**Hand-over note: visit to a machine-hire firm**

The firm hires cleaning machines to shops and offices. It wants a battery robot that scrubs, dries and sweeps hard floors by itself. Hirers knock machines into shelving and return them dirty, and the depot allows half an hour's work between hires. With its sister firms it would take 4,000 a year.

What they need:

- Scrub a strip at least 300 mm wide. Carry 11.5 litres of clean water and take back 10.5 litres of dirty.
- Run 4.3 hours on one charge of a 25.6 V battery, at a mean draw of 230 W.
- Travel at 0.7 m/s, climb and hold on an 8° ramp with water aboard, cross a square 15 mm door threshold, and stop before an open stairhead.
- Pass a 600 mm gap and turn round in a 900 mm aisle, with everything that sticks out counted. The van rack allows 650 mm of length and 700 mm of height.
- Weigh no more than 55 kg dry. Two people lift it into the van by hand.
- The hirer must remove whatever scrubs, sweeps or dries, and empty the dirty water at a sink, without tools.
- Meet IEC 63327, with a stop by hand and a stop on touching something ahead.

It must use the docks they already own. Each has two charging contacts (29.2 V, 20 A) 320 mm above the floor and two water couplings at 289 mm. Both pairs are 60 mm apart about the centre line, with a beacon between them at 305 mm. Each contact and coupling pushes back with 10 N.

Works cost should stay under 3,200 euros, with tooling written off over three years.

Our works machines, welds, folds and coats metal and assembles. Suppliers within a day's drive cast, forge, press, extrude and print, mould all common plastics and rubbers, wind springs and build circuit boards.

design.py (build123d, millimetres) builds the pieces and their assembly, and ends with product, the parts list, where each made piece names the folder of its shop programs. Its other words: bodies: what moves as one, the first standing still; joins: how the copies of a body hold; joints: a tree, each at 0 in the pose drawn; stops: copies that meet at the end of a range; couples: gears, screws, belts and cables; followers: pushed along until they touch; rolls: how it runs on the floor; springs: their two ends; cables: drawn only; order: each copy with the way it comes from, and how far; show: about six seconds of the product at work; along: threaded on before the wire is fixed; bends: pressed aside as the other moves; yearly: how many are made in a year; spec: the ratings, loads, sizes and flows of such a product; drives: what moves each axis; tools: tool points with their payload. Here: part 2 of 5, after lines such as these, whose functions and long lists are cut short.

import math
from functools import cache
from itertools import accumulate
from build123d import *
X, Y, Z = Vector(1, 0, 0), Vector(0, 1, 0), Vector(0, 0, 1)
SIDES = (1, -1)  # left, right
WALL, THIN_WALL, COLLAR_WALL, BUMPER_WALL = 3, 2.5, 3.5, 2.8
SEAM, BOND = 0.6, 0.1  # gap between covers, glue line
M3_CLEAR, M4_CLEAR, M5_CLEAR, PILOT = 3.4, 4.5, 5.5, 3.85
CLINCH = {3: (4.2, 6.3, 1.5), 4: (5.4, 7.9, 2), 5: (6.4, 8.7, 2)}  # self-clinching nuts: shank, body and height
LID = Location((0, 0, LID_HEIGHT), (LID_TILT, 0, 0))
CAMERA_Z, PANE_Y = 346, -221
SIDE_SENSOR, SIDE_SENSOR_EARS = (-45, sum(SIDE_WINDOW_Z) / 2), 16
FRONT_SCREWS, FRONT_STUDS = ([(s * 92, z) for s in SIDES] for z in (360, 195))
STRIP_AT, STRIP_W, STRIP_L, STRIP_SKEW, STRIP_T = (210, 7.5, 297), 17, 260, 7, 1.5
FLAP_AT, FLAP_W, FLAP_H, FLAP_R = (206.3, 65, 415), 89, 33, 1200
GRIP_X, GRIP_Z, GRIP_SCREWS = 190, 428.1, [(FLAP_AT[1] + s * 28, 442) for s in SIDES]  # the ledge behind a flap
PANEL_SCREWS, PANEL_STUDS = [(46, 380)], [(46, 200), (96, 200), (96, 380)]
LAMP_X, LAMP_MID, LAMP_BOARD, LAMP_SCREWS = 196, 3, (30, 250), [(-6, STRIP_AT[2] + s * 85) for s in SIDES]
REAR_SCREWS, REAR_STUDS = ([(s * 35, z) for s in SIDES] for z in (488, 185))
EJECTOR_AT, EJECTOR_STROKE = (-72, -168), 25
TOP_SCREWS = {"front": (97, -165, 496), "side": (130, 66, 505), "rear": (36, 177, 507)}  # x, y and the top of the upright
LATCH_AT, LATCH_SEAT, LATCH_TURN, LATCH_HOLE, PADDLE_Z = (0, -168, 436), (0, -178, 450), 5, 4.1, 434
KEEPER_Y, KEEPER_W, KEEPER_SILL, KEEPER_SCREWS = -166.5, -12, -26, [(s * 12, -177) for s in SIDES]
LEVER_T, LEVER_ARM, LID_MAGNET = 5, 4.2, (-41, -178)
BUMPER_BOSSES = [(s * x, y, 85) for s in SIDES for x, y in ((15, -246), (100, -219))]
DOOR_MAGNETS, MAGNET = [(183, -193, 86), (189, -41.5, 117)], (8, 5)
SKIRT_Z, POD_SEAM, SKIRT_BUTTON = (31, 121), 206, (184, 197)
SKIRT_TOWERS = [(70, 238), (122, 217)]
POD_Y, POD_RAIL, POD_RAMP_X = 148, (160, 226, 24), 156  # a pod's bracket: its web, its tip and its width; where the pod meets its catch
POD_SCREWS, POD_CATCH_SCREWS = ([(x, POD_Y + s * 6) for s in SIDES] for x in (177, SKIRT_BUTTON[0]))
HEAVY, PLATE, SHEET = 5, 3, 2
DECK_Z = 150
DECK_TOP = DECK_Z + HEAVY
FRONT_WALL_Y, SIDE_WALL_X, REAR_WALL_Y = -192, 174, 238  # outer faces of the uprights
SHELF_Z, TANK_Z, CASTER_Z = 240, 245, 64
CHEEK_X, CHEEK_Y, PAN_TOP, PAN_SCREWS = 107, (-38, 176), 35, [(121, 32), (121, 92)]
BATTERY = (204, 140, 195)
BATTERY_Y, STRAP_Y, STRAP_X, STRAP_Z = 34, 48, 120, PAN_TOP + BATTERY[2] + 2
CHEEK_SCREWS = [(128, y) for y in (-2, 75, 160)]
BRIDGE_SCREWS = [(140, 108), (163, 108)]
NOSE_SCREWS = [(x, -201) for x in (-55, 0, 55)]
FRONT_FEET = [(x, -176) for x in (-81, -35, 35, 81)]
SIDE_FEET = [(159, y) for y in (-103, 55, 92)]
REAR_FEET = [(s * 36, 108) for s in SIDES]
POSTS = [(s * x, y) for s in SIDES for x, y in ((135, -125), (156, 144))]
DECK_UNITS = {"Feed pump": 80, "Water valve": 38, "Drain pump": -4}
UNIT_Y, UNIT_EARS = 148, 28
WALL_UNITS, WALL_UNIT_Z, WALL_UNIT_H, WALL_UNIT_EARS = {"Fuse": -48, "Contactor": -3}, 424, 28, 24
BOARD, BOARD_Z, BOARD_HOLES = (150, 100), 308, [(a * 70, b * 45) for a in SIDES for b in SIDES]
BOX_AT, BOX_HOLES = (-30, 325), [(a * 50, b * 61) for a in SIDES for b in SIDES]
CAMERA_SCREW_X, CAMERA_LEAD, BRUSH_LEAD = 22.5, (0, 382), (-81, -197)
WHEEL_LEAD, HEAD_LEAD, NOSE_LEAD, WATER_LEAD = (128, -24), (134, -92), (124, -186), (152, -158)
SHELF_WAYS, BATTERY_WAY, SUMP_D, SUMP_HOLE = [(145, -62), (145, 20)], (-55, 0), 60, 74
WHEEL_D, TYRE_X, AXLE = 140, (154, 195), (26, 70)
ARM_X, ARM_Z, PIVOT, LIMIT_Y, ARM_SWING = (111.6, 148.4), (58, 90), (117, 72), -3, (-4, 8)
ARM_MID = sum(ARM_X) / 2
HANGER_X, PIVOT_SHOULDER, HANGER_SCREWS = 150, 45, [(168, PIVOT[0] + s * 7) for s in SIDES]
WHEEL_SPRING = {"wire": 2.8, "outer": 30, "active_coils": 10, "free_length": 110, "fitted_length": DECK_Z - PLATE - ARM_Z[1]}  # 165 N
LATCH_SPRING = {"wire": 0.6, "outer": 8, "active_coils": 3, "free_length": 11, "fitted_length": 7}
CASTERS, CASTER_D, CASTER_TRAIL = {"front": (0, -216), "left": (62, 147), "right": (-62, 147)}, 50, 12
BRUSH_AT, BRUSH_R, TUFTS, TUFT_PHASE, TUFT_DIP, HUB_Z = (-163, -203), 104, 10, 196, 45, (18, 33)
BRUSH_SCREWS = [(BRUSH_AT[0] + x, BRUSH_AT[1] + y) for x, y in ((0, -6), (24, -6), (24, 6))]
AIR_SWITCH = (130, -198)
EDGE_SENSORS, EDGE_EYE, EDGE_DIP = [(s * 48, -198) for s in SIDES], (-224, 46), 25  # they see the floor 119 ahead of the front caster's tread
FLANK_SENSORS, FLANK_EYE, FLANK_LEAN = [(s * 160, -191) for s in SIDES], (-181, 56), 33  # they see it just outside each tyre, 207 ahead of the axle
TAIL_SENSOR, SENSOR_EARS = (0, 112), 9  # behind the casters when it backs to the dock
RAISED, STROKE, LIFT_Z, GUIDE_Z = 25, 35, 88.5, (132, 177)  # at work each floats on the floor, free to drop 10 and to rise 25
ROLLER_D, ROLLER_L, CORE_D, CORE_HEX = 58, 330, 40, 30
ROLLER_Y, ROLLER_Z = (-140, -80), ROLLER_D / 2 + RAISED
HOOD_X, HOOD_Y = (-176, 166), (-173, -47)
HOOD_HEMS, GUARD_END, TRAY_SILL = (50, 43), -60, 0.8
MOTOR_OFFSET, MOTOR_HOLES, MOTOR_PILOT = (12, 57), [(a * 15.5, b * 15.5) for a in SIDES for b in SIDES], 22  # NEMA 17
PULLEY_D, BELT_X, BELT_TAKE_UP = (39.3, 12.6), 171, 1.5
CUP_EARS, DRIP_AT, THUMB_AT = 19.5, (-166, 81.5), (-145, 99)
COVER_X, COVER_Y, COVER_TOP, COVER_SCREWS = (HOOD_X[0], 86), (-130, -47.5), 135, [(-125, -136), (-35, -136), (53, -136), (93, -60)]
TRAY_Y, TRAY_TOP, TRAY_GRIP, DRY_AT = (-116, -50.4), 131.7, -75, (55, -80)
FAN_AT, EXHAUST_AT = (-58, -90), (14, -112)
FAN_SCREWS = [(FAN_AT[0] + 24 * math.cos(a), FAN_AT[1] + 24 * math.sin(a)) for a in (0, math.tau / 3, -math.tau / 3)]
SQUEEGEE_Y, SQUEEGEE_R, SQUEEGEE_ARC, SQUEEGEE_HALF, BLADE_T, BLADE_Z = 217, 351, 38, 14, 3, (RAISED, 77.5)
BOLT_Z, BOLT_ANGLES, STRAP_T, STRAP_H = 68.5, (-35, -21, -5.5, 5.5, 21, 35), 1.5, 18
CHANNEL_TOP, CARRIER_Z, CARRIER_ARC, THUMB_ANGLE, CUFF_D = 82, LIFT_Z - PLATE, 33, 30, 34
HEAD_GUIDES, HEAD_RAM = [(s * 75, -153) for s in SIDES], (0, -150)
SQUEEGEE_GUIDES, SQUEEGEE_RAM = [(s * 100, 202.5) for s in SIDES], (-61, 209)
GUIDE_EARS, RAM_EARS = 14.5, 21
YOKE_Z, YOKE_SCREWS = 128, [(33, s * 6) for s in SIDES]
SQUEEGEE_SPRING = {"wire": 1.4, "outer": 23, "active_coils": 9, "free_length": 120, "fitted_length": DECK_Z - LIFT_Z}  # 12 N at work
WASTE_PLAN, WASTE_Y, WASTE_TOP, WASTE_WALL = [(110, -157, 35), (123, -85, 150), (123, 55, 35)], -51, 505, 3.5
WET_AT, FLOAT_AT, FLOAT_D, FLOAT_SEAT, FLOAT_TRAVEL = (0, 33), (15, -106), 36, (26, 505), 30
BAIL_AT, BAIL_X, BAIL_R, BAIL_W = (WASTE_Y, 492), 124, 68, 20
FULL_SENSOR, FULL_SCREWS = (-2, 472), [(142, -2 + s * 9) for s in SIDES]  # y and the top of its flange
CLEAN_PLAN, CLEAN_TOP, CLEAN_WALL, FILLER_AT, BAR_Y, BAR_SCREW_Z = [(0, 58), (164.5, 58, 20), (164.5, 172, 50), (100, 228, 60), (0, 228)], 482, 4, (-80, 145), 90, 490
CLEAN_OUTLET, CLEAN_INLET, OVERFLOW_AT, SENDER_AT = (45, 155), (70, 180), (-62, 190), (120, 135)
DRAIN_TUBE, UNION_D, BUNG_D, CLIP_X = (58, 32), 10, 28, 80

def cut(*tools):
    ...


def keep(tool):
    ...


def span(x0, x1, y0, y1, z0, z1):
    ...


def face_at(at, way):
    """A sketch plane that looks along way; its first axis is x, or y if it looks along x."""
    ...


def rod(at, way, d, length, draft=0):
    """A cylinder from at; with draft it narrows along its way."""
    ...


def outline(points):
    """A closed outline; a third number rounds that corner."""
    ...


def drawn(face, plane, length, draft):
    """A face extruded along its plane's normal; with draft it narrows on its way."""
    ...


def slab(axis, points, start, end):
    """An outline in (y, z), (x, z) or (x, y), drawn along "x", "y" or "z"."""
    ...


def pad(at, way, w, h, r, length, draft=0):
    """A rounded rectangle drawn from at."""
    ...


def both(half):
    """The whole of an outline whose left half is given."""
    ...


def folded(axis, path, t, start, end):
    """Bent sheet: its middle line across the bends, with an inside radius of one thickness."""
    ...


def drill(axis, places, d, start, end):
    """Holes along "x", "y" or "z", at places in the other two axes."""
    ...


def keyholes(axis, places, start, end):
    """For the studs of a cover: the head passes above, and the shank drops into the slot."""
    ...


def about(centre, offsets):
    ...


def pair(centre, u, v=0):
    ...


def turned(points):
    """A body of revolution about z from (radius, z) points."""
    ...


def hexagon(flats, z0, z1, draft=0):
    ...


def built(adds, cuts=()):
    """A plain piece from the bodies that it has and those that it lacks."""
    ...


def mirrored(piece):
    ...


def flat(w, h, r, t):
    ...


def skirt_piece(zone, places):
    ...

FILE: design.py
def make_rear_skirt():
    with BuildPart() as skirt:
        add(skirt_piece(span(-260, 260, POD_SEAM + SEAM / 2, 300, SKIRT_Z[0], 140), both(SKIRT_TOWERS)))
        cut(span(-54, 54, 200, REAR_WALL_Y + 5, 100, 140), span(-10, 10, 200, REAR_WALL_Y + 14, 100, 140))  # clears the rear upright and its sensor
        drill("z", SQUEEGEE_GUIDES, SQUEEGEE_SPRING["outer"] + 5, 110, 125)
    return skirt.part


def pod_ramp():
    """Runs the pod's catch down as the pod slides on."""
    (_, y), top = SKIRT_BUTTON, SKIRT_Z[1]
    return slab("y", [(120, top - 4), (POD_RAMP_X + 8.75, top - 4), (POD_RAMP_X, top - 0.5), (POD_RAMP_X, top + 2), (120, top + 2)], y - 7, y + 12)


@cache
def make_left_pod():
    """Slides off sideways when its button is pressed, and lays the squeegee's end bare."""
    with BuildPart() as pod:
        add(skirt_piece(slab("x", [(100, SKIRT_Z[0]), (POD_SEAM, SKIRT_Z[0]), (POD_SEAM - 2 * SEAM, 140), (100, 140)], 120, 260), []))
        add([pad((208, POD_Y + s * (POD_RAIL[2] / 2 + 1.1), SKIRT_Z[1] - 2), -Z, 30, 1.5, 0.5, 4.5, 1) for s in SIDES])  # flank the bracket
        cut(rod((*SKIRT_BUTTON, 110), Z, 12.4, 20), pod_ramp())
    return pod.part


def make_right_pod():
    return mirrored(make_left_pod())


POD_CATCH_Z, POD_CATCH_T = SKIRT_Z[1] - THIN_WALL - PLATE, 2.5


def make_skirt_button():
    """A button on a springy arm."""
    reach, high = SKIRT_BUTTON[1] - POD_Y, SKIRT_Z[1] + 1.2 - POD_CATCH_Z
    with BuildPart() as button:
        add(pad((0, (reach - 6) / 2, -POD_CATCH_T), Z, 14, reach + 20, 6.9, POD_CATCH_T, 1))
        add(Pos(0, reach) * turned([(0, 0), (6.7, 0), (6.6, PLATE), (6, PLATE), (5.9, high - 2.4), (4.6, high), (0, high)]))
        cut(rod((0, reach, -POD_CATCH_T), Z, 8.5, high + 0.3, 4))
        drill("z", [(0, y - POD_Y) for _, y in POD_CATCH_SCREWS], M3_CLEAR, -4, 1)
    return button.part


def make_pod_bracket():
    """Hangs from the deck and bears a pod."""
    (web, tip, w), top, foot = POD_RAIL, DECK_Z - PLATE / 2, POD_CATCH_Z + PLATE / 2
    with BuildPart() as bracket:
        add(folded("y", [(184, top), (web, top), (web, foot), (tip, foot)], PLATE, -w / 2, w / 2))
        keep(slab("z", [(150, -w), (tip - 4 - w / 2, -w), (tip, 4 - w / 2), (tip, w / 2 - 4), (tip - 4 - w / 2, w), (150, w)], 100, 160))
        drill("z", [(x, y - POD_Y) for x, y in POD_SCREWS], 4, DECK_Z - 5, DECK_Z + 1)
        drill("z", [(x, y - POD_Y) for x, y in POD_CATCH_SCREWS], 3, POD_CATCH_Z - 1, POD_CATCH_Z + 5)
    return bracket.part


# ---------------------------------------------------------------- frame

def guide_screws():
    return [p for at in HEAD_GUIDES for p in pair(at, GUIDE_EARS)] + [p for at in SQUEEGEE_GUIDES for p in pair(at, 0, GUIDE_EARS)]


def ram_screws():
    return pair(HEAD_RAM, RAM_EARS) + pair(SQUEEGEE_RAM, RAM_EARS)


def unit_screws():
    return [p for x in DECK_UNITS.values() for p in pair((x, UNIT_Y), 0, UNIT_EARS)]


def wall_unit_screws():
    return [p for y in WALL_UNITS.values() for p in pair((y, WALL_UNIT_Z), 0, WALL_UNIT_EARS)]


def sensor_screws():
    return [p for at in EDGE_SENSORS + FLANK_SENSORS for p in pair(at, SENSOR_EARS)]


def make_deck():
    middle, (tab_x, tab_y, tab_z) = DECK_Z + HEAVY / 2, DOOR_MAGNETS[1]
    root_x, root_y = tab_x - 2 * HEAVY, REAR_WALL_Y - SHEET - 2 * HEAVY
    plan = [(0, -222), (62, -219, 100), (112, -208, 60), (146, -193, 30), (168, -160, 60), (root_x, -95), (root_x, -25), (199, -15, 5), (201, 112, 50), (195, 145, 30), (182, 174, 30), (127, 226, 40), (80, 245.5, 10),
            (53, 245.5, 3), (53, root_y - 4), (47, root_y - 4), (47, root_y), (21, root_y), (21, 188, 10), (0, 188)]
    with BuildPart() as deck:
        add(slab("z", both(plan[1:-1]), DECK_Z, DECK_TOP))
        for s in SIDES:
            add(folded("y", [(s * 170, middle), (s * (tab_x - HEAVY / 2), middle), (s * (tab_x - HEAVY / 2), tab_z - 5)], HEAVY, tab_y - 5, tab_y + 5))
            add(folded("x", [(220, middle), (root_y + 1.5 * HEAVY, middle), (root_y + 1.5 * HEAVY, 98)], HEAVY, s * 21, s * 47))
        cut(pad((0, BATTERY_Y, 140), Z, BATTERY[0] + 2, BATTERY[1] + 2, 4, 30))
        through = (DECK_Z - 1, DECK_TOP + 1)
        drill("z", both(CHEEK_SCREWS + HANGER_SCREWS + SIDE_FEET + [(STRAP_X, STRAP_Y)]) + FRONT_FEET + POSTS, 5, *through)
        drill("z", guide_screws() + ram_screws() + unit_screws() + both(SKIRT_TOWERS), 4, *through)
        drill("z", NOSE_SCREWS, M5_CLEAR, *through)
        drill("z", FAN_SCREWS + both(POD_SCREWS), M4_CLEAR, *through)
        drill("z", both([(ARM_MID, AXLE[0])]), 7, *through)
        drill("z", HEAD_GUIDES + SQUEEGEE_GUIDES, 19.6, *through)
        drill("z", [HEAD_RAM, SQUEEGEE_RAM], 20.6, *through)
        drill("z", [DRY_AT], 38, *through)
        drill("z", [EXHAUST_AT], 36, *through)
        drill("z", both([WHEEL_LEAD, NOSE_LEAD]) + [WATER_LEAD], 16, *through)
        drill("z", both([HEAD_LEAD]), 22, *through)
        drill("y", REAR_FEET, 5, root_y, REAR_WALL_Y)
    return deck.part


def swung(angle):
    """Where the limit pin stands when its arm has dropped by angle."""
    reach = PIVOT[0] - LIMIT_Y
    return PIVOT[0] - reach * math.cos(math.radians(angle)), PIVOT[1] - reach * math.sin(math.radians(angle))


def make_left_cheek():
    """Carries the inner end of an arm's pin, and one side of the battery pan."""
    x, top, foot = CHEEK_X + PLATE / 2, DECK_Z - PLATE / 2, PAN_TOP + PLATE / 2
    (front, rear), hem, through = CHEEK_Y, PAN_TOP + 2 * PLATE, (DECK_Z - 5, DECK_TOP)
    with BuildPart() as cheek:
        add(folded("y", [(146, top), (x, top), (x, foot), (130, foot)], PLATE, front, rear))
        keep(slab("x", [(front, hem + 4, 4), (20, hem + 4), (20, 0), (104, 0), (104, 56, 4), (rear, 56, 4), (rear, 160), (front, 160)], 100, 150))
        with BuildSketch(Plane.YZ):
            SlotArc(Edge.make_three_point_arc(*[swung(a) for a in (ARM_SWING[0] + 0.19, 0, ARM_SWING[1] - 0.19)]), 10.8)
        extrude(amount=115, mode=Mode.SUBTRACT)
        drill("x", [PIVOT], 8.2, 100, 115)
        drill("x", BRIDGE_SCREWS, M5_CLEAR, 100, 115)
        drill("z", CHEEK_SCREWS, M5_CLEAR, *through)
        drill("z", [(ARM_MID, AXLE[0])], 5, *through)
        drill("z", [(STRAP_X + 1, STRAP_Y)], 8.5, *through)
        drill("z", [WHEEL_LEAD], 16, *through)
        drill("z", PAN_SCREWS, CLINCH[5][0], 30, 40)
    return cheek.part


def make_right_cheek():
    return mirrored(make_left_cheek())


def make_battery_pan():
    """Four screws from below free it, and the battery comes out with the robot on its side."""
    with BuildPart() as pan:
        add(pad((0, BATTERY_Y - 1, PAN_TOP), -Z, 260, BATTERY[1] + 2, 8, PLATE))
        drill("z", both(PAN_SCREWS), 6.5, 30, 40)
        drill("z", [(s * 60, BATTERY_Y) for s in SIDES], 10, 30, 40)  # drains
    return pan.part


def make_hanger():
    x, top = HANGER_X + PLATE / 2, DECK_Z - PLATE / 2
    with BuildPart() as hanger:
        add(folded("y", [(x, ARM_Z[0]), (x, top), (179, top)], PLATE, -14, 14))
        keep(slab("x", [(-14, ARM_Z[0], 8), (14, ARM_Z[0], 8), (14, 160), (-14, 160)], 140, 180))
        drill("x", [(0, PIVOT[1])], 10.2, 140, 160)
        drill("z", [(x, y - PIVOT[0]) for x, y in HANGER_SCREWS], M5_CLEAR, 145, 155)
    return hanger.part


def make_wheel_arm():
    half, (low, top) = (ARM_X[1] - ARM_X[0] - PLATE) / 2, ARM_Z
    with BuildPart() as arm:
        add(folded("y", [(-half, low), (-half, top - PLATE / 2), (half, top - PLATE / 2), (half, low)], PLATE, -14, 131))
        keep(slab("x", [(-14, low, 6), (131, low, 8), (131, 100), (-14, 100)], -30, 30))
        cut(rod((-30, *AXLE), X, 12.2, 60) & span(-30, 30, 0, 50, AXLE[1] - 5.1, AXLE[1] + 5.1))
        drill("x", [PIVOT], 12, -30, 30)
        drill("x", [(LIMIT_Y, PIVOT[1])], 6.1, -30, 30)
        drill("z", [(0, AXLE[0])], 5, 85, 95)
    return arm.part


def coil(spring):
    """The room that a coil spring takes as fitted."""
    return built([rod((0, 0, 0), Z, spring["outer"], spring["fitted_length"])], [rod((0, 0, 0), Z, spring["outer"] - 2 * spring["wire"], spring["fitted_length"])])


def make_wheel_spring():
    return coil(WHEEL_SPRING)


def make_latch_spring():
    return coil(LATCH_SPRING)


def make_squeegee_spring():
    return coil(SQUEEGEE_SPRING)


def make_caster_bridge():
    x, floor = CHEEK_X - HEAVY / 2, CASTER_Z + HEAVY / 2
    with BuildPart() as bridge:
        add(folded("y", [(-x, 120), (-x, floor), (x, floor), (x, 120)], HEAVY, 129, 174))
        drill("x", BRIDGE_SCREWS, 5, -110, 110)
        drill("z", [CASTERS["left"], CASTERS["right"]], 10.5, 60, 72)
    return bridge.part


def make_nose_plate():
    floor, top, (tab_x, tab_y, _) = CASTER_Z + HEAVY / 2, DECK_Z - HEAVY / 2, DOOR_MAGNETS[0]
    (_, mid_y, _), (wing_x, wing_y, _) = BUMPER_BOSSES[:2]
    bend, back, tips = 2 * HEAVY, -176, 95
    root_x, web = tab_x - bend, back - HEAVY / 2
    plan = [(32, mid_y + bend), (74, wing_y + bend), (wing_x + 18, wing_y + bend), (wing_x + 24, -215), (root_x, -215, 6), (root_x, back - bend)]
    with BuildPart() as nose:
        add(slab("z", both(plan), CASTER_Z, CASTER_Z + HEAVY))
        add(folded("x", [(-195, floor), (web, floor), (web, top), (-211, top)], HEAVY, -66, 66))
        add(folded("x", [(-225, floor), (mid_y + HEAVY / 2, floor), (mid_y + HEAVY / 2, tips)], HEAVY, -26, 26))
        for s in SIDES:
            add(folded("x", [(-200, floor), (wing_y + HEAVY / 2, floor), (wing_y + HEAVY / 2, tips)], HEAVY, s * wing_x - 12, s * wing_x + 12))
            add(folded("y", [(s * 160, floor), (s * (tab_x - HEAVY / 2), floor), (s * (tab_x - HEAVY / 2), tips)], HEAVY, tab_y - 7, tab_y + 7))
        drill("y", [(x, z) for x, _, z in BUMPER_BOSSES], M5_CLEAR, -250, -205)
        drill("y", [(x, z + 2) for x, y, z in BUMPER_BOSSES if y == mid_y], 14, -185, -170)  # for the driver
        drill("z", NOSE_SCREWS, 5, 140, 155)
        drill("z", [CASTERS["front"]], 10.5, 60, 72)
        drill("z", BRUSH_SCREWS, M3_CLEAR, 60, 72)
        drill("z", sensor_screws() + pair(AIR_SWITCH, 14), 3, 60, 72)
        drill("z", EDGE_SENSORS, 7, 60, 72)  # leads
        drill("z", [BRUSH_LEAD], 10, 60, 72)
    return nose.part


def make_front_upright():
    y, (screw_x, screw_y, top) = FRONT_WALL_Y + SHEET / 2, TOP_SCREWS["front"]
    with BuildPart() as upright:
        add(folded("x", [(-168, DECK_TOP + SHEET / 2), (y, DECK_TOP + SHEET / 2), (y, top - SHEET / 2), (screw_y + 7, top - SHEET / 2)], SHEET, -107, 107))
        cut(slab("y", [(-88, 520), (-88, 405, 10), (88, 405, 10), (88, 520)], -200, -150))
        add(pad((EJECTOR_AT[0] - 6, EJECTOR_AT[1], top), -Z, 30, 20, 4, SHEET))
        cut(pad((0, -200, 205), Y, 130, 40, 10, 20))
        drill("y", FRONT_SCREWS, 6, -195, -185)
        keyholes("y", FRONT_STUDS, -195, -185)
        drill("y", about((0, BOARD_Z), BOARD_HOLES), 4.2, -195, -185)
        drill("y", pair((0, CAMERA_Z), CAMERA_SCREW_X), M3_CLEAR, -195, -185)
        drill("y", [CAMERA_LEAD], 16, -195, -185)
        drill("z", FRONT_FEET, M5_CLEAR, 150, 160)
        drill("z", [EJECTOR_AT], 10.5, 490, 500)
        drill("z", both([(screw_x, screw_y)]), CLINCH[4][0], 490, 500)
    return upright.part


@cache
def side_upright():
    """What both sides share."""
    x, (screw_x, screw_y, top) = SIDE_WALL_X - SHEET / 2, TOP_SCREWS["side"]
    side = [(-111, 150), (106, 150), (106, 380, 6), (122, 392, 6), (122, 452, 6), (106, 462, 6), (106, 498, 4), (screw_y + 10, 498), (screw_y + 10, 520), (screw_y - 10, 520), (screw_y - 10, 458, 8),
            (-62, 458, 10), (-100, 400, 10), (-111, 190)]
    with BuildPart() as upright:
        add(folded("y", [(150, DECK_TOP + SHEET / 2), (x, DECK_TOP + SHEET / 2), (x, top - SHEET / 2), (screw_x - 8, top - SHEET / 2)], SHEET, -111, 122))
        keep(slab("x", side, 100, 180))
        cut(pad((165, -30, 205), X, 100, 40, 10, 20), pad((165, 72, 290), X, 36, 120, 10, 20))
        cut(pad((165, FLAP_AT[1], GRIP_Z - 12), X, FLAP_W + 6, 26, 2, 20))  # for the flap and the fingers
        drill("x", PANEL_SCREWS, 6, 168, 180)
        keyholes("x", PANEL_STUDS, 168, 180)
        drill("x", about(BOX_AT, BOX_HOLES) + [(BAR_Y, BAR_SCREW_Z)], CLINCH[4][0], 168, 180)
        drill("x", GRIP_SCREWS, M4_CLEAR, 168, 180)
        drill("z", SIDE_FEET, M5_CLEAR, 150, 160)
        drill("z", [(screw_x, screw_y)], CLINCH[4][0], 500, 510)
    return upright.part

def make_left_upright():
    x, (y, top) = SIDE_WALL_X - SHEET / 2, FULL_SENSOR
    with BuildPart() as upright:
        add(side_upright())
        add(folded("y", [(x, 450), (x, top - SHEET / 2), (134, top - SHEET / 2)], SHEET, y - 15, y + 15))
        drill("z", FULL_SCREWS, CLINCH[3][0], top - 5, top + 1)
    return upright.part


def make_right_upright():
    with BuildPart() as upright:
        add(mirrored(side_upright()))
        drill("x", wall_unit_screws(), CLINCH[4][0], -180, -168)
        drill("x", pair(SIDE_SENSOR, SIDE_SENSOR_EARS), CLINCH[3][0], -180, -168)
    return upright.part


def make_grip():
    """The ledge that an open flap bears on."""
    x, half = SIDE_WALL_X + PLATE / 2, FLAP_W / 2
    with BuildPart() as grip:
        add(folded("y", [(x, 449), (x, GRIP_Z + PLATE / 2), (GRIP_X, GRIP_Z + PLATE / 2)], PLATE, -half, half))
        drill("x", [(y - FLAP_AT[1], z) for y, z in GRIP_SCREWS], 4, 170, 180)
    return grip.part


def make_rear_upright():
    y, (screw_x, screw_y, top) = REAR_WALL_Y - SHEET / 2, TOP_SCREWS["rear"]
    with BuildPart() as upright:
        add(folded("x", [(y, 98), (y, top - SHEET / 2), (screw_y - 9, top - SHEET / 2)], SHEET, -46, 46))
        cut(pad((0, 230, 270), Y, 40, 130, 12, 20), pad((0, 230, 440), Y, 40, 70, 12, 20))
        drill("y", REAR_SCREWS, 6, 230, 245)
        keyholes("y", REAR_STUDS, 230, 245)
        drill("y", REAR_FEET, M5_CLEAR, 230, 245)
        drill("y", pair(TAIL_SENSOR, 0, SENSOR_EARS), CLINCH[3][0], 230, 245)
        drill("z", both([(screw_x, screw_y)]), CLINCH[4][0], top - 5, top + 1)
    return upright.part


def make_shelf():
    plan = [(128, -160, 10), (170, -125, 20), (170, 168, 30), (100, 230, 30), (21, 230, 3), (21, 196, 10)]
    with BuildPart() as shelf:
        add(slab("z", both(plan), SHELF_Z, SHELF_Z + SHEET))
        drill("z", [BATTERY_WAY], 60, 235, 245)
        drill("z", [SPRUE_AT], 9, 235, 245)
        drill("z", [CLEAN_OUTLET], SUMP_HOLE, 235, 245)
        drill("z", POSTS, M5_CLEAR, 235, 245)
        drill("z", [FAN_AT, DRY_AT], 38, 235, 245)
        drill("z", both(SHELF_WAYS), 30, 235, 245)
    return shelf.part


def make_battery_strap():
    x, foot, top = BATTERY[0] / 2 + 1.5, DECK_TOP + SHEET / 2, STRAP_Z + SHEET / 2
    with BuildPart() as strap:
        add(folded("y", [(-130, foot), (-x, foot), (-x, top), (x, top), (x, foot), (130, foot)], SHEET, -11, 11))
        drill("z", both([(STRAP_X, 0)]), M5_CLEAR, 150, 160)
    return strap.part


def make_battery_pad():
    """3 thick, drawn as the battery squeezes it."""
    return flat(180, 20, 1, 3)


def make_tank_bar():
    x, z = SIDE_WALL_X - 1.5 * SHEET, CLEAN_TOP - 5 + SHEET / 2
    with BuildPart() as bar:
        add(folded("y", [(-x, 500), (-x, z), (x, z), (x, 500)], SHEET, -10, 10))
        with BuildSketch(Plane.YZ):  # slots take up the tank's height
            with Locations((0, BAR_SCREW_Z)):
                SlotCenterToCenter(6, M4_CLEAR, rotation=90)
        extrude(amount=180, both=True, mode=Mode.SUBTRACT)
    return bar.part


def make_latch_lever():
    """A bell crank: the paddle presses its low arm, and the hook leaves the keeper."""
    _, y, z = LATCH_AT
    arm = PADDLE_Z - 2.2
    sill = (LID * Pos(0, KEEPER_Y + 0.75, KEEPER_SILL)).position.Z + 0.1
    side = [(-204, arm - LEVER_ARM), (y + 5, arm - LEVER_ARM, 4), (y + 5, z + 6), (y + 3, z + 14), (y + 3, sill), (y + 7.5, sill), (y + 7.5, sill + 1.2), (y + 3, sill + 6), (y - 3, sill + 6, 2),
            (y - 3, 451.6), (y - 5.5, 451.6), (y - 5.5, 448.4), (y - 3, 448.4), (y - 3, 445), (y - 5.5, z + 3), (y - 5.5, arm), (-204, arm)]
    with BuildPart() as lever:
        add(slab("x", side, -LEVER_T / 2, LEVER_T / 2))
        drill("x", [(y, z)], 4.2, -LEVER_T, LEVER_T)
    return lever.part


def make_keeper():
    foot = KEEPER_W - 0.75
    with BuildPart() as keeper:
        add(folded("x", [(-182, foot), (KEEPER_Y, foot), (KEEPER_Y, KEEPER_SILL - 3.5)], 1.5, -17, 17))
        cut(pad((0, -170, KEEPER_SILL + 3.8), Y, LEVER_T + 6, 7.6, 1, 10))
        drill("z", KEEPER_SCREWS, 3.2, KEEPER_W - 3, KEEPER_W + 1)
    return keeper.part


CONTACT = [(0, 5), (3, 5), (6, 3), (6, 0), (4, 0), (4, -15.2), (3.2, -16), (0, -16)]
WATER_PORT = [(2, 5), (4.5, 5), (6, 3.5), (6, 0), (4, 0), (4, -11.2), (3.2, -12), (2, -12)]


def make_charge_contact():
    return built([turned(CONTACT)])


def make_water_port():
    return built([turned(WATER_PORT)])


def make_control_board():
    with BuildPart() as board:
        add(flat(*BOARD, 3, 1.6))
        drill("z", BOARD_HOLES, 3.2, -1, 3)
    return board.part


def lamp_holes():
    return [(y - LAMP_MID, z - STRIP_AT[2]) for y, z in LAMP_SCREWS]


def make_lamp_board():
    with BuildPart() as board:
        add(flat(*LAMP_BOARD, 2, 1.6))
        drill("z", lamp_holes(), 3.2, -1, 3)
    return board.part


# ---------------------------------------------------------------- brush head

GUIDE_ROD = [(0, 0), (6.5, 0), (7, 0.5), (7, GUIDE_Z[0] - LIFT_Z), (4.98, GUIDE_Z[0] - LIFT_Z), (4.98, GUIDE_Z[1] + STROKE - LIFT_Z - 0.5), (4.48, GUIDE_Z[1] + STROKE - LIFT_Z), (0, GUIDE_Z[1] + STROKE - LIFT_Z)]
ROD_THREAD, ROD_HOLE, TOMMY = 10, 13, (25, 4)  # a cross hole holds the rod while its screws are turned


def make_guide_rod():
    with BuildPart() as guide:
        add(turned(GUIDE_ROD))
        for at, way in ((0, Z), (GUIDE_ROD[-1][1], -Z)):
            cut(rod((0, 0, at), way, 5, ROD_THREAD), rod((0, 0, at), way, 4.2, ROD_HOLE))
        drill("y", [(0, TOMMY[0])], TOMMY[1], -8, 8)
    return guide.part


def make_yoke():
    """Hangs on the washer of a ram's rod, and slides up the rod when the floor bears it."""
    top, foot = YOKE_Z + PLATE / 2, LIFT_Z + PLATE / 2
    with BuildPart() as yoke:
        add(folded("y", [(-12, top), (17.5, top), (17.5, foot), (42, foot)], PLATE, -12, 12))
        drill("z", [(0, 0)], 10.5, YOKE_Z - 1, YOKE_Z + 5)
        drill("z", YOKE_SCREWS, 4, LIFT_Z - 1, LIFT_Z + 5)
    return yoke.part


def make_hood():
    top, (front, rear), (right, left) = LIFT_Z - SHEET / 2, HOOD_Y, HOOD_X
    thumb_y, thumb_z = THUMB_AT
    with BuildPart() as hood:
        add(folded("x", [(front + SHEET / 2, HOOD_HEMS[0]), (front + SHEET / 2, top), (rear - SHEET / 2, top), (rear - SHEET / 2, HOOD_HEMS[1])], SHEET, right, left))
        cut(span(right - 1, right + 7, thumb_y - 13, thumb_y + 13, 80, 95))
        add(folded("y", [(right + 15, top), (right + SHEET / 2, top), (right + SHEET / 2, thumb_z + 7)], SHEET, thumb_y - 10, thumb_y + 10))
        add(span(right - PLATE, right, -80, -64, LIFT_Z - SHEET, LIFT_Z))  # tongue for the idler plate
        cut(*[pad((x, TRAY_Y[0] - 6.3, 80), Z, 98, 11, 5, 15) for x in (-98, 8)])  # throats to the tray
        drill("z", HEAD_GUIDES, M5_CLEAR, 80, 95)
        drill("z", about(HEAD_RAM, YOKE_SCREWS), M4_CLEAR, 80, 95)
        drill("z", COVER_SCREWS, CLINCH[3][0], 80, 95)
        drill("x", [THUMB_AT], CLINCH[4][0], right - 1, right + 5)
    return hood.part


def roller_axes():
    return [(y, ROLLER_Z) for y in ROLLER_Y]


def motor_axes():
    return [about(axis, [MOTOR_OFFSET])[0] for axis in roller_axes()]


def end_plate(top, x):
    with BuildPart() as plate:
        add(slab("x", [(HOOD_Y[0] - 2, 56, 5), (-158, 39, 8), (HOOD_Y[1], 39, 8), *top, (HOOD_Y[0] - 2, 90, 5)], x, x + PLATE))
        drill("x", roller_axes(), 17, x - 1, x + 4)
        drill("x", [p for axis in roller_axes() for p in pair(axis, CUP_EARS)], 3, x - 1, x + 4)
        drill("x", [DRIP_AT], 8.2, x - 1, x + 4)
    return plate.part


def make_drive_plate():
    x = HOOD_X[1]
    with BuildPart() as plate:
        add(end_plate([(HOOD_Y[1], 135, 4), (-152, 135, 4)], x))
        with BuildSketch(Plane.YZ.offset(x)):  # each motor slides to tension its belt
            for places, width in ((motor_axes(), MOTOR_PILOT + 0.5), ([p for axis in motor_axes() for p in about(axis, MOTOR_HOLES)], M3_CLEAR)):
                with Locations(places):
                    SlotCenterToCenter(2 * BELT_TAKE_UP, width, rotation=90)
        extrude(amount=PLATE, mode=Mode.SUBTRACT)
    return plate.part


def make_idler_plate():
    """The tray slides out over its low sill, and leaves it in place."""
    x, sill, front = HOOD_X[0] - PLATE, LIFT_Z + TRAY_SILL, TRAY_Y[0] - 0.5
    with BuildPart() as plate:
        add(end_plate([(HOOD_Y[1], sill), (front, sill), (front, COVER_TOP, 2), (COVER_Y[0], COVER_TOP, 4), (COVER_Y[0] - 4, 109), (-158, 109, 5)], x))
        drill("x", [THUMB_AT], M4_CLEAR, x - 1, x + 4)
        cut(span(x - 1, x + 4, -80.4, -63.6, LIFT_Z - SHEET - 0.2, sill + 1))
    return plate.part


DRIP_X, DRIP_WAY = (HOOD_X[0] - 5, HOOD_X[1] + 16), Vector(0, 1, -1).normalized()
DRIP_HOLES, DRIP_D = [-148.5 + 41 * k for k in range(8)], 0.5  # they pass 0.45 litre a minute at 0.3 bar; the pump doses in pulses


def make_drip_bar():
    start, length = (DRIP_X[0], 0, 0), DRIP_X[1] - DRIP_X[0]
    return built([rod(start, X, 8, length)], [rod(start, X, 6, length)] + [rod((x, 0, 0), DRIP_WAY, DRIP_D, 5) for x in DRIP_HOLES])


CUP_SEAT, CUP_DEPTH, CUP_BORE, CUP_LENGTH, HUB_BORE, HUB_LENGTH = 21.98, 14, 18, 19.2, 9.9, 16
STUB_END = CUP_LENGTH + 0.8 + HUB_LENGTH
CORE_PINS = [s * ((HOOD_X[1] - HOOD_X[0]) / 2 - STUB_END - 2) for s in SIDES]  # each stands 0.5 off a stub shaft's end, and so they locate the roller
CORE_PIN_L = 35


def moulded_bearing_cup():
    with BuildPart() as cup:
        with BuildSketch():
            SlotOverall(2 * CUP_EARS + 10, 11)
            Circle(14.5)
        extrude(amount=-3)
        add(rod((0, 0, -3), -Z, 27, CUP_LENGTH - 3, 1))
        cut(rod((0, 0, 0), -Z, CUP_SEAT - 0.6, CUP_DEPTH, 0.6), rod((0, 0, -CUP_DEPTH), -Z, CUP_BORE - 0.6, 6, 0.6))
        drill("z", pair((0, 0), CUP_EARS), M3_CLEAR, -4, 1)
    return cup.part


def make_bearing_cup():
    """Bored for two 608 bearings and a lip seal; the cup reaches into the roller and keeps hair out."""
    return built([moulded_bearing_cup()], [rod((0, 0, 0), -Z, CUP_SEAT, CUP_DEPTH), rod((0, 0, 0), -Z, CUP_BORE, CUP_LENGTH)])


STUB_SHAFT = [(0, 16.75), (1.25, 18), (3.5, 18), (4, 17.5), (4, -14), (5, -14), (5, 0.5 - STUB_END), (4.5, -STUB_END), (0, -STUB_END)]


def make_stub_shaft():
    return built([turned(STUB_SHAFT)])


def hub_cone(inset):
    """Leads the hub's closed end into the roller."""
    return turned([(0, inset), (12.5 - 0.6 * inset, inset), (24.5 - 1.2 * inset, 20), (0, 20)])


def hub_hollow(inset):
    return hexagon(CORE_HEX - 0.5 - 2 * inset, 0, HUB_LENGTH + 1, -0.5) & hub_cone(inset)


def moulded_roller_hub():
    with BuildPart() as hub:
        add(hub_hollow(0) & span(-20, 20, -20, 20, 0, HUB_LENGTH))
        spokes = [Rot(0, 0, 60 * k) * pad((0, 0, 2), Z, 40, 1.8, 0.4, 15, 0.5) for k in range(3)]
        cut(hub_hollow(2.5).cut(rod((0, 0, 2), Z, 15, 16, 0.5), *spokes))
        cut(rod((0, 0, HUB_LENGTH), -Z, HUB_BORE - 0.5, HUB_LENGTH, 0.6))
    return hub.part


def make_roller_hub():
    return built([moulded_roller_hub()], [rod((0, 0, 0), Z, HUB_BORE, HUB_LENGTH)])


def make_roller_core():
    with BuildPart() as core:
        Cylinder(CORE_D / 2, ROLLER_L)
        cut(hexagon(CORE_HEX, -ROLLER_L, ROLLER_L))
        drill("y", [(0, z) for z in CORE_PINS], 3, -CORE_D, CORE_D)
    return core.part


def cover_form(inset):
    (x0, x1), (y0, y1) = COVER_X, COVER_Y
    box = pad(((x0 - 30 + x1) / 2, (y0 + y1) / 2, LIFT_Z - 5), Z, x1 - x0 + 30 - 2 * inset, y1 - y0 - 2 * inset, 4 - inset, COVER_TOP - LIFT_Z + 5 - inset, 0.6)
    return box.fuse(rod((*DRY_AT, COVER_TOP - 5), Z, 25.4 - 2 * inset, 18 + inset, 0.6))


def make_tray_cover():
    with BuildPart() as cover:
        add(cover_form(0) & span(COVER_X[0], 120, -150, 0, LIFT_Z, 160))
        for x, y in COVER_SCREWS:
            add(pad((x - 1.5, y, LIFT_Z), Z, 15, 11, 4, 2.5, 2) if x > COVER_X[1] else pad((x, y + 1.5, LIFT_Z), Z, 11, 15, 4, 2.5, 2))
        guides = [pad((x, TRAY_Y[0] - 8.4, LIFT_Z), Z, 1.2, 16, 0.4, 46, -0.5) for x in (-158, 68)]
        cut(cover_form(2).cut(*guides))
        drill("z", COVER_SCREWS, M3_CLEAR, 80, 95)
    return cover.part


def tray_form(inset, past=0):
    (y0, y1), x0, x1 = TRAY_Y, COVER_X[0] + 0.3, COVER_X[1] - 3
    return pad(((x0 + x1) / 2, (y0 + y1) / 2, TRAY_TOP + past), -Z, x1 - x0 - 2 * inset, y1 - y0 - 2 * inset, 5 - inset, TRAY_TOP - LIFT_Z - inset + past, 0.7)


TRAY_MOUTH = [(-152, 140), (-148, 121), (58, 121), (62, 140)]


def make_tray():
    """0.7 litre to its rim; air and dirt come in over the lowered front wall. It leaves by the right door, with the head down."""
    with BuildPart() as tray:
        add(tray_form(0))
        add(pad((COVER_X[0] - 4, TRAY_GRIP, TRAY_TOP), -Z, 12, 2, 0.7, 24, 0.6))  # grip
        cut(tray_form(1.6, 1))
        cut(slab("y", TRAY_MOUTH, -120, -110))
    return tray.part


# ---------------------------------------------------------------- side brush and squeegee

TUFT_ROOT = Pos(20.5, 0, HUB_Z[0] + 5.5) * Rot(0, 90 + TUFT_DIP, 0)


def tuft_places():
    return [Rot(0, 0, TUFT_PHASE + k * 360 / TUFTS) * TUFT_ROOT for k in range(TUFTS)]


def hub_form(inset):
    return rod((0, 0, HUB_Z[0] + inset), Z, 40 - 2 * inset + 0.35 * inset, HUB_Z[1] - HUB_Z[0], -10)


def flatted(d, z0, z1, draft=0):
    flat_side = Pos(d / 2 - 1, 0, z0) * Rot(0, -draft, 0) * span(0, d, -d, d, -1, z1 - z0 + 1)
    return rod((0, 0, z0), Z, d, z1 - z0, draft).cut(flat_side)


def moulded_brush_hub():
    with BuildPart() as hub:
        add(hub_form(0))
        cut(hub_form(3.5).cut(rod((0, 0, HUB_Z[0]), Z, 14.5, 20, 1)))
        cut(flatted(8.05, HUB_Z[0] + 2.5, 35, -0.6))
    return hub.part


def make_brush_hub():
    return built([moulded_brush_hub()], [place * rod((0, 0, -6), Z, 4, 9) for place in tuft_places()])


SQUEEGEE = Pos(0, SQUEEGEE_Y - SQUEEGEE_R)


def arc_band(section, angle):
    """A section, as (offset from the squeegee's arc, z), swept to that angle on either side."""
    face = Plane.XZ * outline([(SQUEEGEE_R + offset, *rest) for offset, *rest in section])
    return SQUEEGEE * Rot(0, 0, 90 - angle) * Solid.revolve(face, 2 * angle, Axis.Z)


def on_arc(angle, offset, z):
    """On the squeegee's arc, looking outward."""
    return SQUEEGEE * Rot(0, 0, -angle) * Pos(0, SQUEEGEE_R + offset, z) * Rot(-90, 0, 0)


def bolt_holes():
    return [on_arc(angle, -25, BOLT_Z) * rod((0, 0, 0), Z, M4_CLEAR, 50) for angle in BOLT_ANGLES]


def thumb_places():
    return [tuple(on_arc(s * THUMB_ANGLE, 0, 0).position)[:2] for s in SIDES]


def insert_holes(grow=0):
    return [rod((x, y, CARRIER_Z + 1), -Z, 6 + 2 * grow, 10 + grow) for x, y in thumb_places()]


def make_carrier():
    """Stays on the guide rods; two thumb screws hold the squeegee to it."""
    with BuildPart() as carrier:
        add(arc_band([(-15, CARRIER_Z), (15, CARRIER_Z), (15, LIFT_Z), (-15, LIFT_Z)], CARRIER_ARC))
        add(pad((0, SQUEEGEE_Y, CARRIER_Z), Z, 84, CUFF_D + 12, 10, PLATE))
        drill("z", [(0, SQUEEGEE_Y)], CUFF_D, 80, 95)
        drill("z", SQUEEGEE_GUIDES, M5_CLEAR, 80, 95)
        drill("z", thumb_places(), 6, 80, 95)
        drill("z", about(SQUEEGEE_RAM, YOKE_SCREWS), M4_CLEAR, 80, 95)
    return carrier.part


def channel(inset):
    half, top = SQUEEGEE_HALF - inset, CHANNEL_TOP - inset
    section = [(-half - 0.45, 30), (half + 0.45, 30), (half - 0.1, top, 3.5 - inset), (-half + 0.1, top, 3.5 - inset)]
    ends = [SQUEEGEE * Rot(0, 0, -s * SQUEEGEE_ARC) * Pos(-s * inset, SQUEEGEE_R, BOLT_Z) * Rot(0, -s * 0.6, 0) * span(0, s * 40, -30, 30, -60, 30) for s in SIDES]
    return arc_band(section, SQUEEGEE_ARC + 2).cut(*ends).fuse(rod((0, SQUEEGEE_Y, CHANNEL_TOP - 8), Z, 25.4 - 1.6 * inset, 26 + inset, 0.6))


def moulded_squeegee_body():
    with BuildPart() as body:
        add(channel(0) & span(-260, 260, 100, 260, 46, 120))
        webs = [SQUEEGEE * Rot(0, 0, -angle) * pad((s * 4.5, SQUEEGEE_R, BOLT_Z - 7), Z, 1.8, 40, 0.4, 25, -0.5) for angle in BOLT_ANGLES for s in SIDES]
        throat = [pad((s * 11.3, SQUEEGEE_Y, 40), Z, 1.8, 40, 0.4, 50, -0.5) for s in SIDES]  # brings the suction down to the water
        cut(channel(WALL).cut(*webs, *throat))
        for x, y in thumb_places():  # bosses for the inserts, and ribs that seat across the carrier
            add([rod((x, y, CHANNEL_TOP - 1), way, 12, length, 1) for way, length in ((Z, CARRIER_Z - CHANNEL_TOP + 1), (-Z, 7))])
        add([SQUEEGEE * Rot(0, 0, -angle) * pad((0, SQUEEGEE_R, CHANNEL_TOP - 1), Z, 2, 20, 0.6, CARRIER_Z - CHANNEL_TOP + 1, 1) for angle in (-25, -10, 10, 25)])
        cut(*insert_holes())
    return body.part


def make_squeegee_body():
    return built([moulded_squeegee_body()], bolt_holes())


NOTCHES, NOTCH_SIZE = [4 * k for k in range(-8, 9)], (4, 6)


def arc_strip(offset, t, z0, z1):
    return built([arc_band([(offset, z0), (offset + t, z0), (offset + t, z1), (offset, z1)], SQUEEGEE_ARC)], bolt_holes())


def make_front_blade():
    """Notched, so that water passes into the suction channel."""
    w, h = NOTCH_SIZE
    notches = [on_arc(angle, -25, RAISED) * span(-w / 2, w / 2, -h, 1, 0, 20) for angle in NOTCHES]
    return built([arc_strip(-SQUEEGEE_HALF - BLADE_T, BLADE_T, *BLADE_Z)], notches)


def make_rear_blade():
    return arc_strip(SQUEEGEE_HALF, BLADE_T, *BLADE_Z)


END_FLAPS = [SQUEEGEE * Rot(0, 0, -s * SQUEEGEE_ARC) * Pos(0, SQUEEGEE_R, BOLT_Z) * Rot(0, -s * 0.6, 0) * Location(face_at((s * BOND, 0, RAISED + 20 - BOLT_Z), X * s)) for s in SIDES]


def make_end_flap():
    """Shuts an end of the channel, so that the air comes in by the notches."""
    return flat(2 * (SQUEEGEE_HALF + BLADE_T), 40, 1, BLADE_T)


def make_front_strap():
    return arc_strip(-SQUEEGEE_HALF - BLADE_T - STRAP_T, STRAP_T, BOLT_Z - STRAP_H / 2, BOLT_Z + STRAP_H / 2)


def make_rear_strap():
    return arc_strip(SQUEEGEE_HALF + BLADE_T, STRAP_T, BOLT_Z - STRAP_H / 2, BOLT_Z + STRAP_H / 2)


# ---------------------------------------------------------------- tanks

STANDPIPES, DOCK_DEPTH, SPRUE_AT, FLOOR_RIBS = [(FAN_AT, 503), (DRY_AT, 491)], 10, (0, -48), [s * x for s in SIDES for x in (28, 88)]


def waste_plan(inset, z):
    with BuildSketch(Plane.XY.offset(z)) as plan:
        add(outline(both(WASTE_PLAN)))
        if inset:
            offset(amount=-inset)
    return plan.sketch.face()


def waste_prism(inset, z, length, draft):
    """The waste tank's plan, drawn up or down from z."""
    return drawn(waste_plan(inset, z), Plane.XY.offset(z), length, math.copysign(1, length) * draft)


def waste_form(inset, past=0):
    body = waste_prism(inset - 0.01 * past, WASTE_TOP + past, TANK_Z + inset - WASTE_TOP - past, 0.55)
    return body.fillet(10 - inset, body.faces().sort_by(Axis.Z)[0].edges())


def standpipes(inset):
    return [rod((*at, TANK_Z), Z, 31 - 2 * inset, top - TANK_Z - 0.1 * inset, 0.55) for at, top in STANDPIPES]


def moulded_waste_tank():
    with BuildPart() as tank:
        add(waste_form(0))
        flanks = slab("x", [(-146, TANK_Z), (44, TANK_Z), (0, TANK_Z + 22), (-102, TANK_Z + 22)], -130, 130)
        ribs = [pad((x, WASTE_Y, TANK_Z + 1), Z, 2.6, 200, 0.6, 24, 0.6) & flanks for x in FLOOR_RIBS]
        cut(waste_form(WASTE_WALL, 2).cut(*standpipes(0), *ribs))
        add([rod((*at, TANK_Z), -Z, 31, DOCK_DEPTH, 0.6) for at, _ in STANDPIPES])
        add(rod((*SPRUE_AT, TANK_Z), -Z, 5.5, DOCK_DEPTH, 1))  # stub of the sprue
        cut(*[rod((*at, TANK_Z - 11), Z, 26.6, top - TANK_Z + 12, 0.55) for at, top in STANDPIPES])
    return tank.part


def make_waste_tank():
    """10.5 litres to the float's shut-off. Two standpipes dock in the shelf: one to the fan, and one from the dirt tray, which is capped for wet work."""
    # For dry work the cap goes on the wet inlet's tail and a dust bag on the standpipe; the bag is left out
    return built([moulded_waste_tank()], [rod((-130, *BAIL_AT), X, M5_CLEAR, 260)])


def make_bail():
    """Drawn upright, about its pivots."""
    x = BAIL_X + PLATE / 2
    with BuildPart() as bail:
        add(folded("y", [(-x, -BAIL_W / 2), (-x, BAIL_R), (x, BAIL_R), (x, -BAIL_W / 2)], PLATE, -BAIL_W / 2, BAIL_W / 2))
        keep(pad((-130, 0, 50 - BAIL_W / 2), X, BAIL_W, 100, 8, 260))
        drill("x", [(0, 0)], 8.3, -130, 130)
    return bail.part


TANK_LID_Z, TANK_LID_TOP, SPIGOT_Z, RIB_Z = WASTE_TOP + 2, WASTE_TOP + 2 + THIN_WALL, 499, 495
FILTER_BOX, BOX_TOP, TUB_D, TUB_FLOOR, SLEEVE_TOP = ((-34.5, FAN_AT[1]), 153, 106, 45), 517, 98, 474, 495
FILTER_TOP = BOX_TOP + 2


def filter_box(inset, z, length, draft=0):
    at, w, h, r = FILTER_BOX
    return pad((*at, z), Z * math.copysign(1, length), w - 2 * inset, h - 2 * inset, r - inset, abs(length), draft)


def tub(grow):
    """The filter's dry well, with a sleeve that rises round the fan's standpipe."""
    well = rod((*FAN_AT, TANK_LID_TOP + 1), -Z, TUB_D + 2 * grow, TANK_LID_TOP + 1 - TUB_FLOOR + grow, 1)
    return well.cut(rod((*FAN_AT, SLEEVE_TOP - grow), -Z, 44 - 2 * grow, 30, -1))


def make_tank_lid():
    """Air leaves the tank only past the float's seat, into the box on top, and goes through the filter to the standpipe."""
    with BuildPart() as lid:
        add(waste_prism(0, TANK_LID_Z, THIN_WALL, 1))
        add(waste_prism(WASTE_WALL + 0.5, TANK_LID_Z, SPIGOT_Z - TANK_LID_Z, 1))  # props the tank's mouth
        ribs = [pad((x, WASTE_Y, TANK_LID_Z), -Z, 1.6, 220, 0.4, 13, 0.5) for x in (-28, 82)] + [pad((0, y, TANK_LID_Z), -Z, 250, 1.6, 0.4, 13, 0.5) for y in (-62, -26, 8)]
        cut(waste_prism(WASTE_WALL + 2.5, TANK_LID_Z, -15, -1))
        inside = waste_prism(WASTE_WALL + 1.5, TANK_LID_Z, RIB_Z - TANK_LID_Z, 1).cut(rod((*FAN_AT, 480), Z, TUB_D + 2, 30), rod((*DRY_AT, 480), Z, 40, 23, 1))
        add([rib & inside for rib in ribs])
        add(filter_box(0, TANK_LID_TOP, BOX_TOP - TANK_LID_TOP, 1).cut(filter_box(THIN_WALL, TANK_LID_TOP, 10, -1)))
        add(tub(THIN_WALL) & span(-130, 0, -160, 0, 450, TANK_LID_TOP))
        cut(tub(0))
        drill("z", [FAN_AT, FLOAT_AT], 32, 480, TANK_LID_TOP)
        drill("z", [WET_AT], 29, TANK_LID_Z, TANK_LID_TOP)
        drill("z", [DRAIN_TUBE], UNION_D, TANK_LID_Z, TANK_LID_TOP)
    return lid.part


def make_tank_gasket():
    """3 thick, drawn into the tank's rim by the third that it gives when the suction pulls the lid down."""
    return built([waste_prism(0, 0, 3, 0)], [waste_prism(WASTE_WALL + 0.4, 0, 3, 0)])


def make_filter_cover():
    hem = BOX_TOP - 4
    return built([filter_box(-2.3, hem, FILTER_TOP + 2 - hem, 1)], [filter_box(-0.4, hem, FILTER_TOP - hem, 1)])


def make_cover_gasket():
    """Drawn as the tank's gasket is."""
    return built([filter_box(0, 0, 3)], [filter_box(4, 0, 3)])


CLEAN_PARTING = (TANK_Z + CLEAN_TOP) / 2


def gully(grow):
    """The way of the suction hose, down the back of the clean tank."""
    y, z, lean = 198 - grow, 405 - grow * math.tan(math.radians(20)), math.tan(math.radians(40))
    body = slab("x", [(y, 200), (y, z, 60 - grow), (y - 125 * lean, z + 125), (270, z + 125), (270, 200)], -21 - grow, 21 + grow)
    return body.fillet(8 + grow, [edge for k in (0, -1) for edge in body.faces().sort_by(Axis.X)[k].edges() if edge.center().Y < 200 and edge.center().Z < z + 120])


def clean_form(inset):
    with BuildSketch(Plane.XY.offset(CLEAN_PARTING)) as plan:
        add(outline(both(CLEAN_PLAN[1:-1])))
        if inset:
            offset(amount=-inset)
    half = CLEAN_TOP - CLEAN_PARTING - inset
    groove = both([(13 + 0.41 * inset, CLEAN_TOP - 5 - inset, 2 + inset), (28 + 0.41 * inset, CLEAN_TOP + 10 - inset)])
    with BuildPart() as tank:
        add([drawn(plan.sketch.face(), Plane.XY.offset(CLEAN_PARTING), s * half, s * 0.8) for s in SIDES])
        fillet([e for k in (0, -1) for e in tank.faces().sort_by(Axis.Z)[k].edges()], 10 - inset)
        cut(gully(inset))
        cut(Pos(0, BAR_Y) * slab("x", groove, -200, 200))
        add(rod((*CLEAN_OUTLET, TANK_Z + 5), -Z, SUMP_D - 2 * inset, 12 - inset, 1))  # the sump locates it in the shelf
        roots = tank.faces().filter_by(Plane.XY).sort_by(Axis.Z)[1].inner_wires().edges()
        add(rod((*FILLER_AT, CLEAN_TOP - 8), Z, 48 - 2 * inset, 24 - inset, 1))
        roots += tank.edges().filter_by(GeomType.CIRCLE).sort_by(lambda e: (e.arc_center - Vector(*FILLER_AT, CLEAN_TOP - inset)).length)[:1]
        fillet(roots, 1 + inset)
    return tank.part


def make_clean_tank():
    """It breathes and overflows by a hose to the floor."""
    with BuildPart() as tank:
        add(clean_form(0))
        cut(clean_form(CLEAN_WALL))
        drill("z", [FILLER_AT], 36, CLEAN_TOP, CLEAN_TOP + 20)
        drill("z", [CLEAN_INLET, SENDER_AT], BUNG_D, CLEAN_TOP - 10, CLEAN_TOP + 1)
        drill("z", [OVERFLOW_AT], UNION_D, CLEAN_TOP - 10, CLEAN_TOP + 1)
        drill("z", [CLEAN_OUTLET], UNION_D, TANK_Z - 10, TANK_Z)
    return tank.part


# ---------------------------------------------------------------- standard parts and bought units

O = (0, 0, 0)


def shank(d, length):
    return [(d / 2, 0), (d / 2, 0.12 * d - length), (0.38 * d, -length), (0, -length)]


@cache
def button_screw(d, length):
    return built([turned([(0, 0.55 * d), (0.38 * d, 0.55 * d), (0.86 * d, 0.22 * d), (0.95 * d, 0.08 * d), (0.95 * d, 0), *shank(d, length)])], [hexagon(0.62 * d, 0.2 * d, d)])


@cache
def cap_screw(d, length):
    head = {3: 2.75, 4: 3.5, 6: 5}[d]
    return built([turned([(0, d), (0.9 * head, d), (head, 0.9 * d), (head, 0), *shank(d, length)])], [hexagon(0.8 * d, 0.45 * d, 2 * d)])


def sunk_screw(d, length):
    return built([turned([(0, 0), (1.12 * d, 0), (d / 2, -0.62 * d), *shank(d, length)[1:]])], [hexagon(0.62 * d, -0.4 * d, 1)])


def shoulder_screw(d, length, size, thread_length, head):
    side = [(0, head), (0.75 * d, head), (0.8 * d, head - 0.5), (0.8 * d, 0), (d / 2 - 0.03, 0), (d / 2 - 0.03, -length), (size / 2, -length), *shank(size, length + thread_length)[1:]]
    return built([turned(side)], [hexagon(d / 2, 0.3 * head, d)])


@cache
def tapping_screw(d, length):
    side = [(0, 0.83 * d), (0.63 * d, 0.83 * d), (0.95 * d, 0.48 * d), (0.95 * d, 0), (d / 2, 0), (d / 2, 0.8 * d - length), (0.1 * d, -length), (0, -length)]
    return built([turned(side)], [Rot(0, 0, a) * span(-0.4 * d, 0.4 * d, -0.1 * d, 0.1 * d, 0.4 * d, d) for a in (0, 90)])


def set_screw():
    return built([turned([(0, 0), *shank(3, 4)])], [hexagon(1.5, -1.5, 1)])


def ring(bore, d, length, z=0):
    return built([rod((0, 0, z), Z, d, length)], [rod((0, 0, z), Z, bore, length)])


def nut(d, flats, high, collar=0):
    return built([hexagon(flats, 0, high)] + ([rod((0, 0, high), Z, 0.9 * flats, collar)] if collar else []), [rod(O, Z, d, high + collar)])


def clinch_nut(d):
    neck, body, high = CLINCH[d]
    return built([rod(O, -Z, neck, 0.9), rod(O, Z, body, high)], [rod((0, 0, -1), Z, d, 4)])

def grommet(d, t):
    """For a hole of d in a plate of t, with a lip on either side."""
    r = d / 2
    return built([turned([(r - 1.5, 1.5), (r + 1.5, 1.5), (r + 1.5, 0), (r, 0), (r, -t), (r + 0.7, -t), (r - 0.3, -t - 1.5), (r - 1.5, -t - 1.5)])])


def pipe_seal(d, t, bore, neck=0):
    """A grommet that hugs a pipe; its neck takes a hose."""
    r = d / 2
    top = [(bore / 2, neck), (bore / 2 + 3, neck), (bore / 2 + 3, 2)] if neck else [(bore / 2, 2)]
    return built([turned([*top, (r + 2, 2), (r + 2, 0), (r, 0), (r, -t), (r + 0.7, -t), (r - 0.3, -t - 1.5), (bore / 2 + 1.5, -t - 1.5), (bore / 2, -t)])])


def make_blanking_grommet():
    return built([grommet(60, SHEET), rod(O, Z, 58, 1.5)])


def make_cable_clip():
    return built([pad(O, Z, 16, 16, 2, 1.5), rod((-3, 0, 6.5), X, 12, 6)], [rod((-4, 0, 6.5), X, 9.6, 8)])


def make_core_pin():
    """Sprung shut to its hole's size."""
    return built([rod(O, Z, 3, CORE_PIN_L)], [rod(O, Z, 1.8, CORE_PIN_L), span(-0.2, 0.2, 0, 2, 0, CORE_PIN_L)])


def bung(*bodies):
    """A fitting in a rubber seat that the tank's wall squeezes."""
    r = BUNG_D / 2
    return [turned([(0, 2), (r + 3, 2), (r + 3, 0), (r + 0.4, 0), (r + 0.4, -CLEAN_WALL), (r + 0.8, -CLEAN_WALL), (r - 1, -7), (0, -7)]), *bodies]
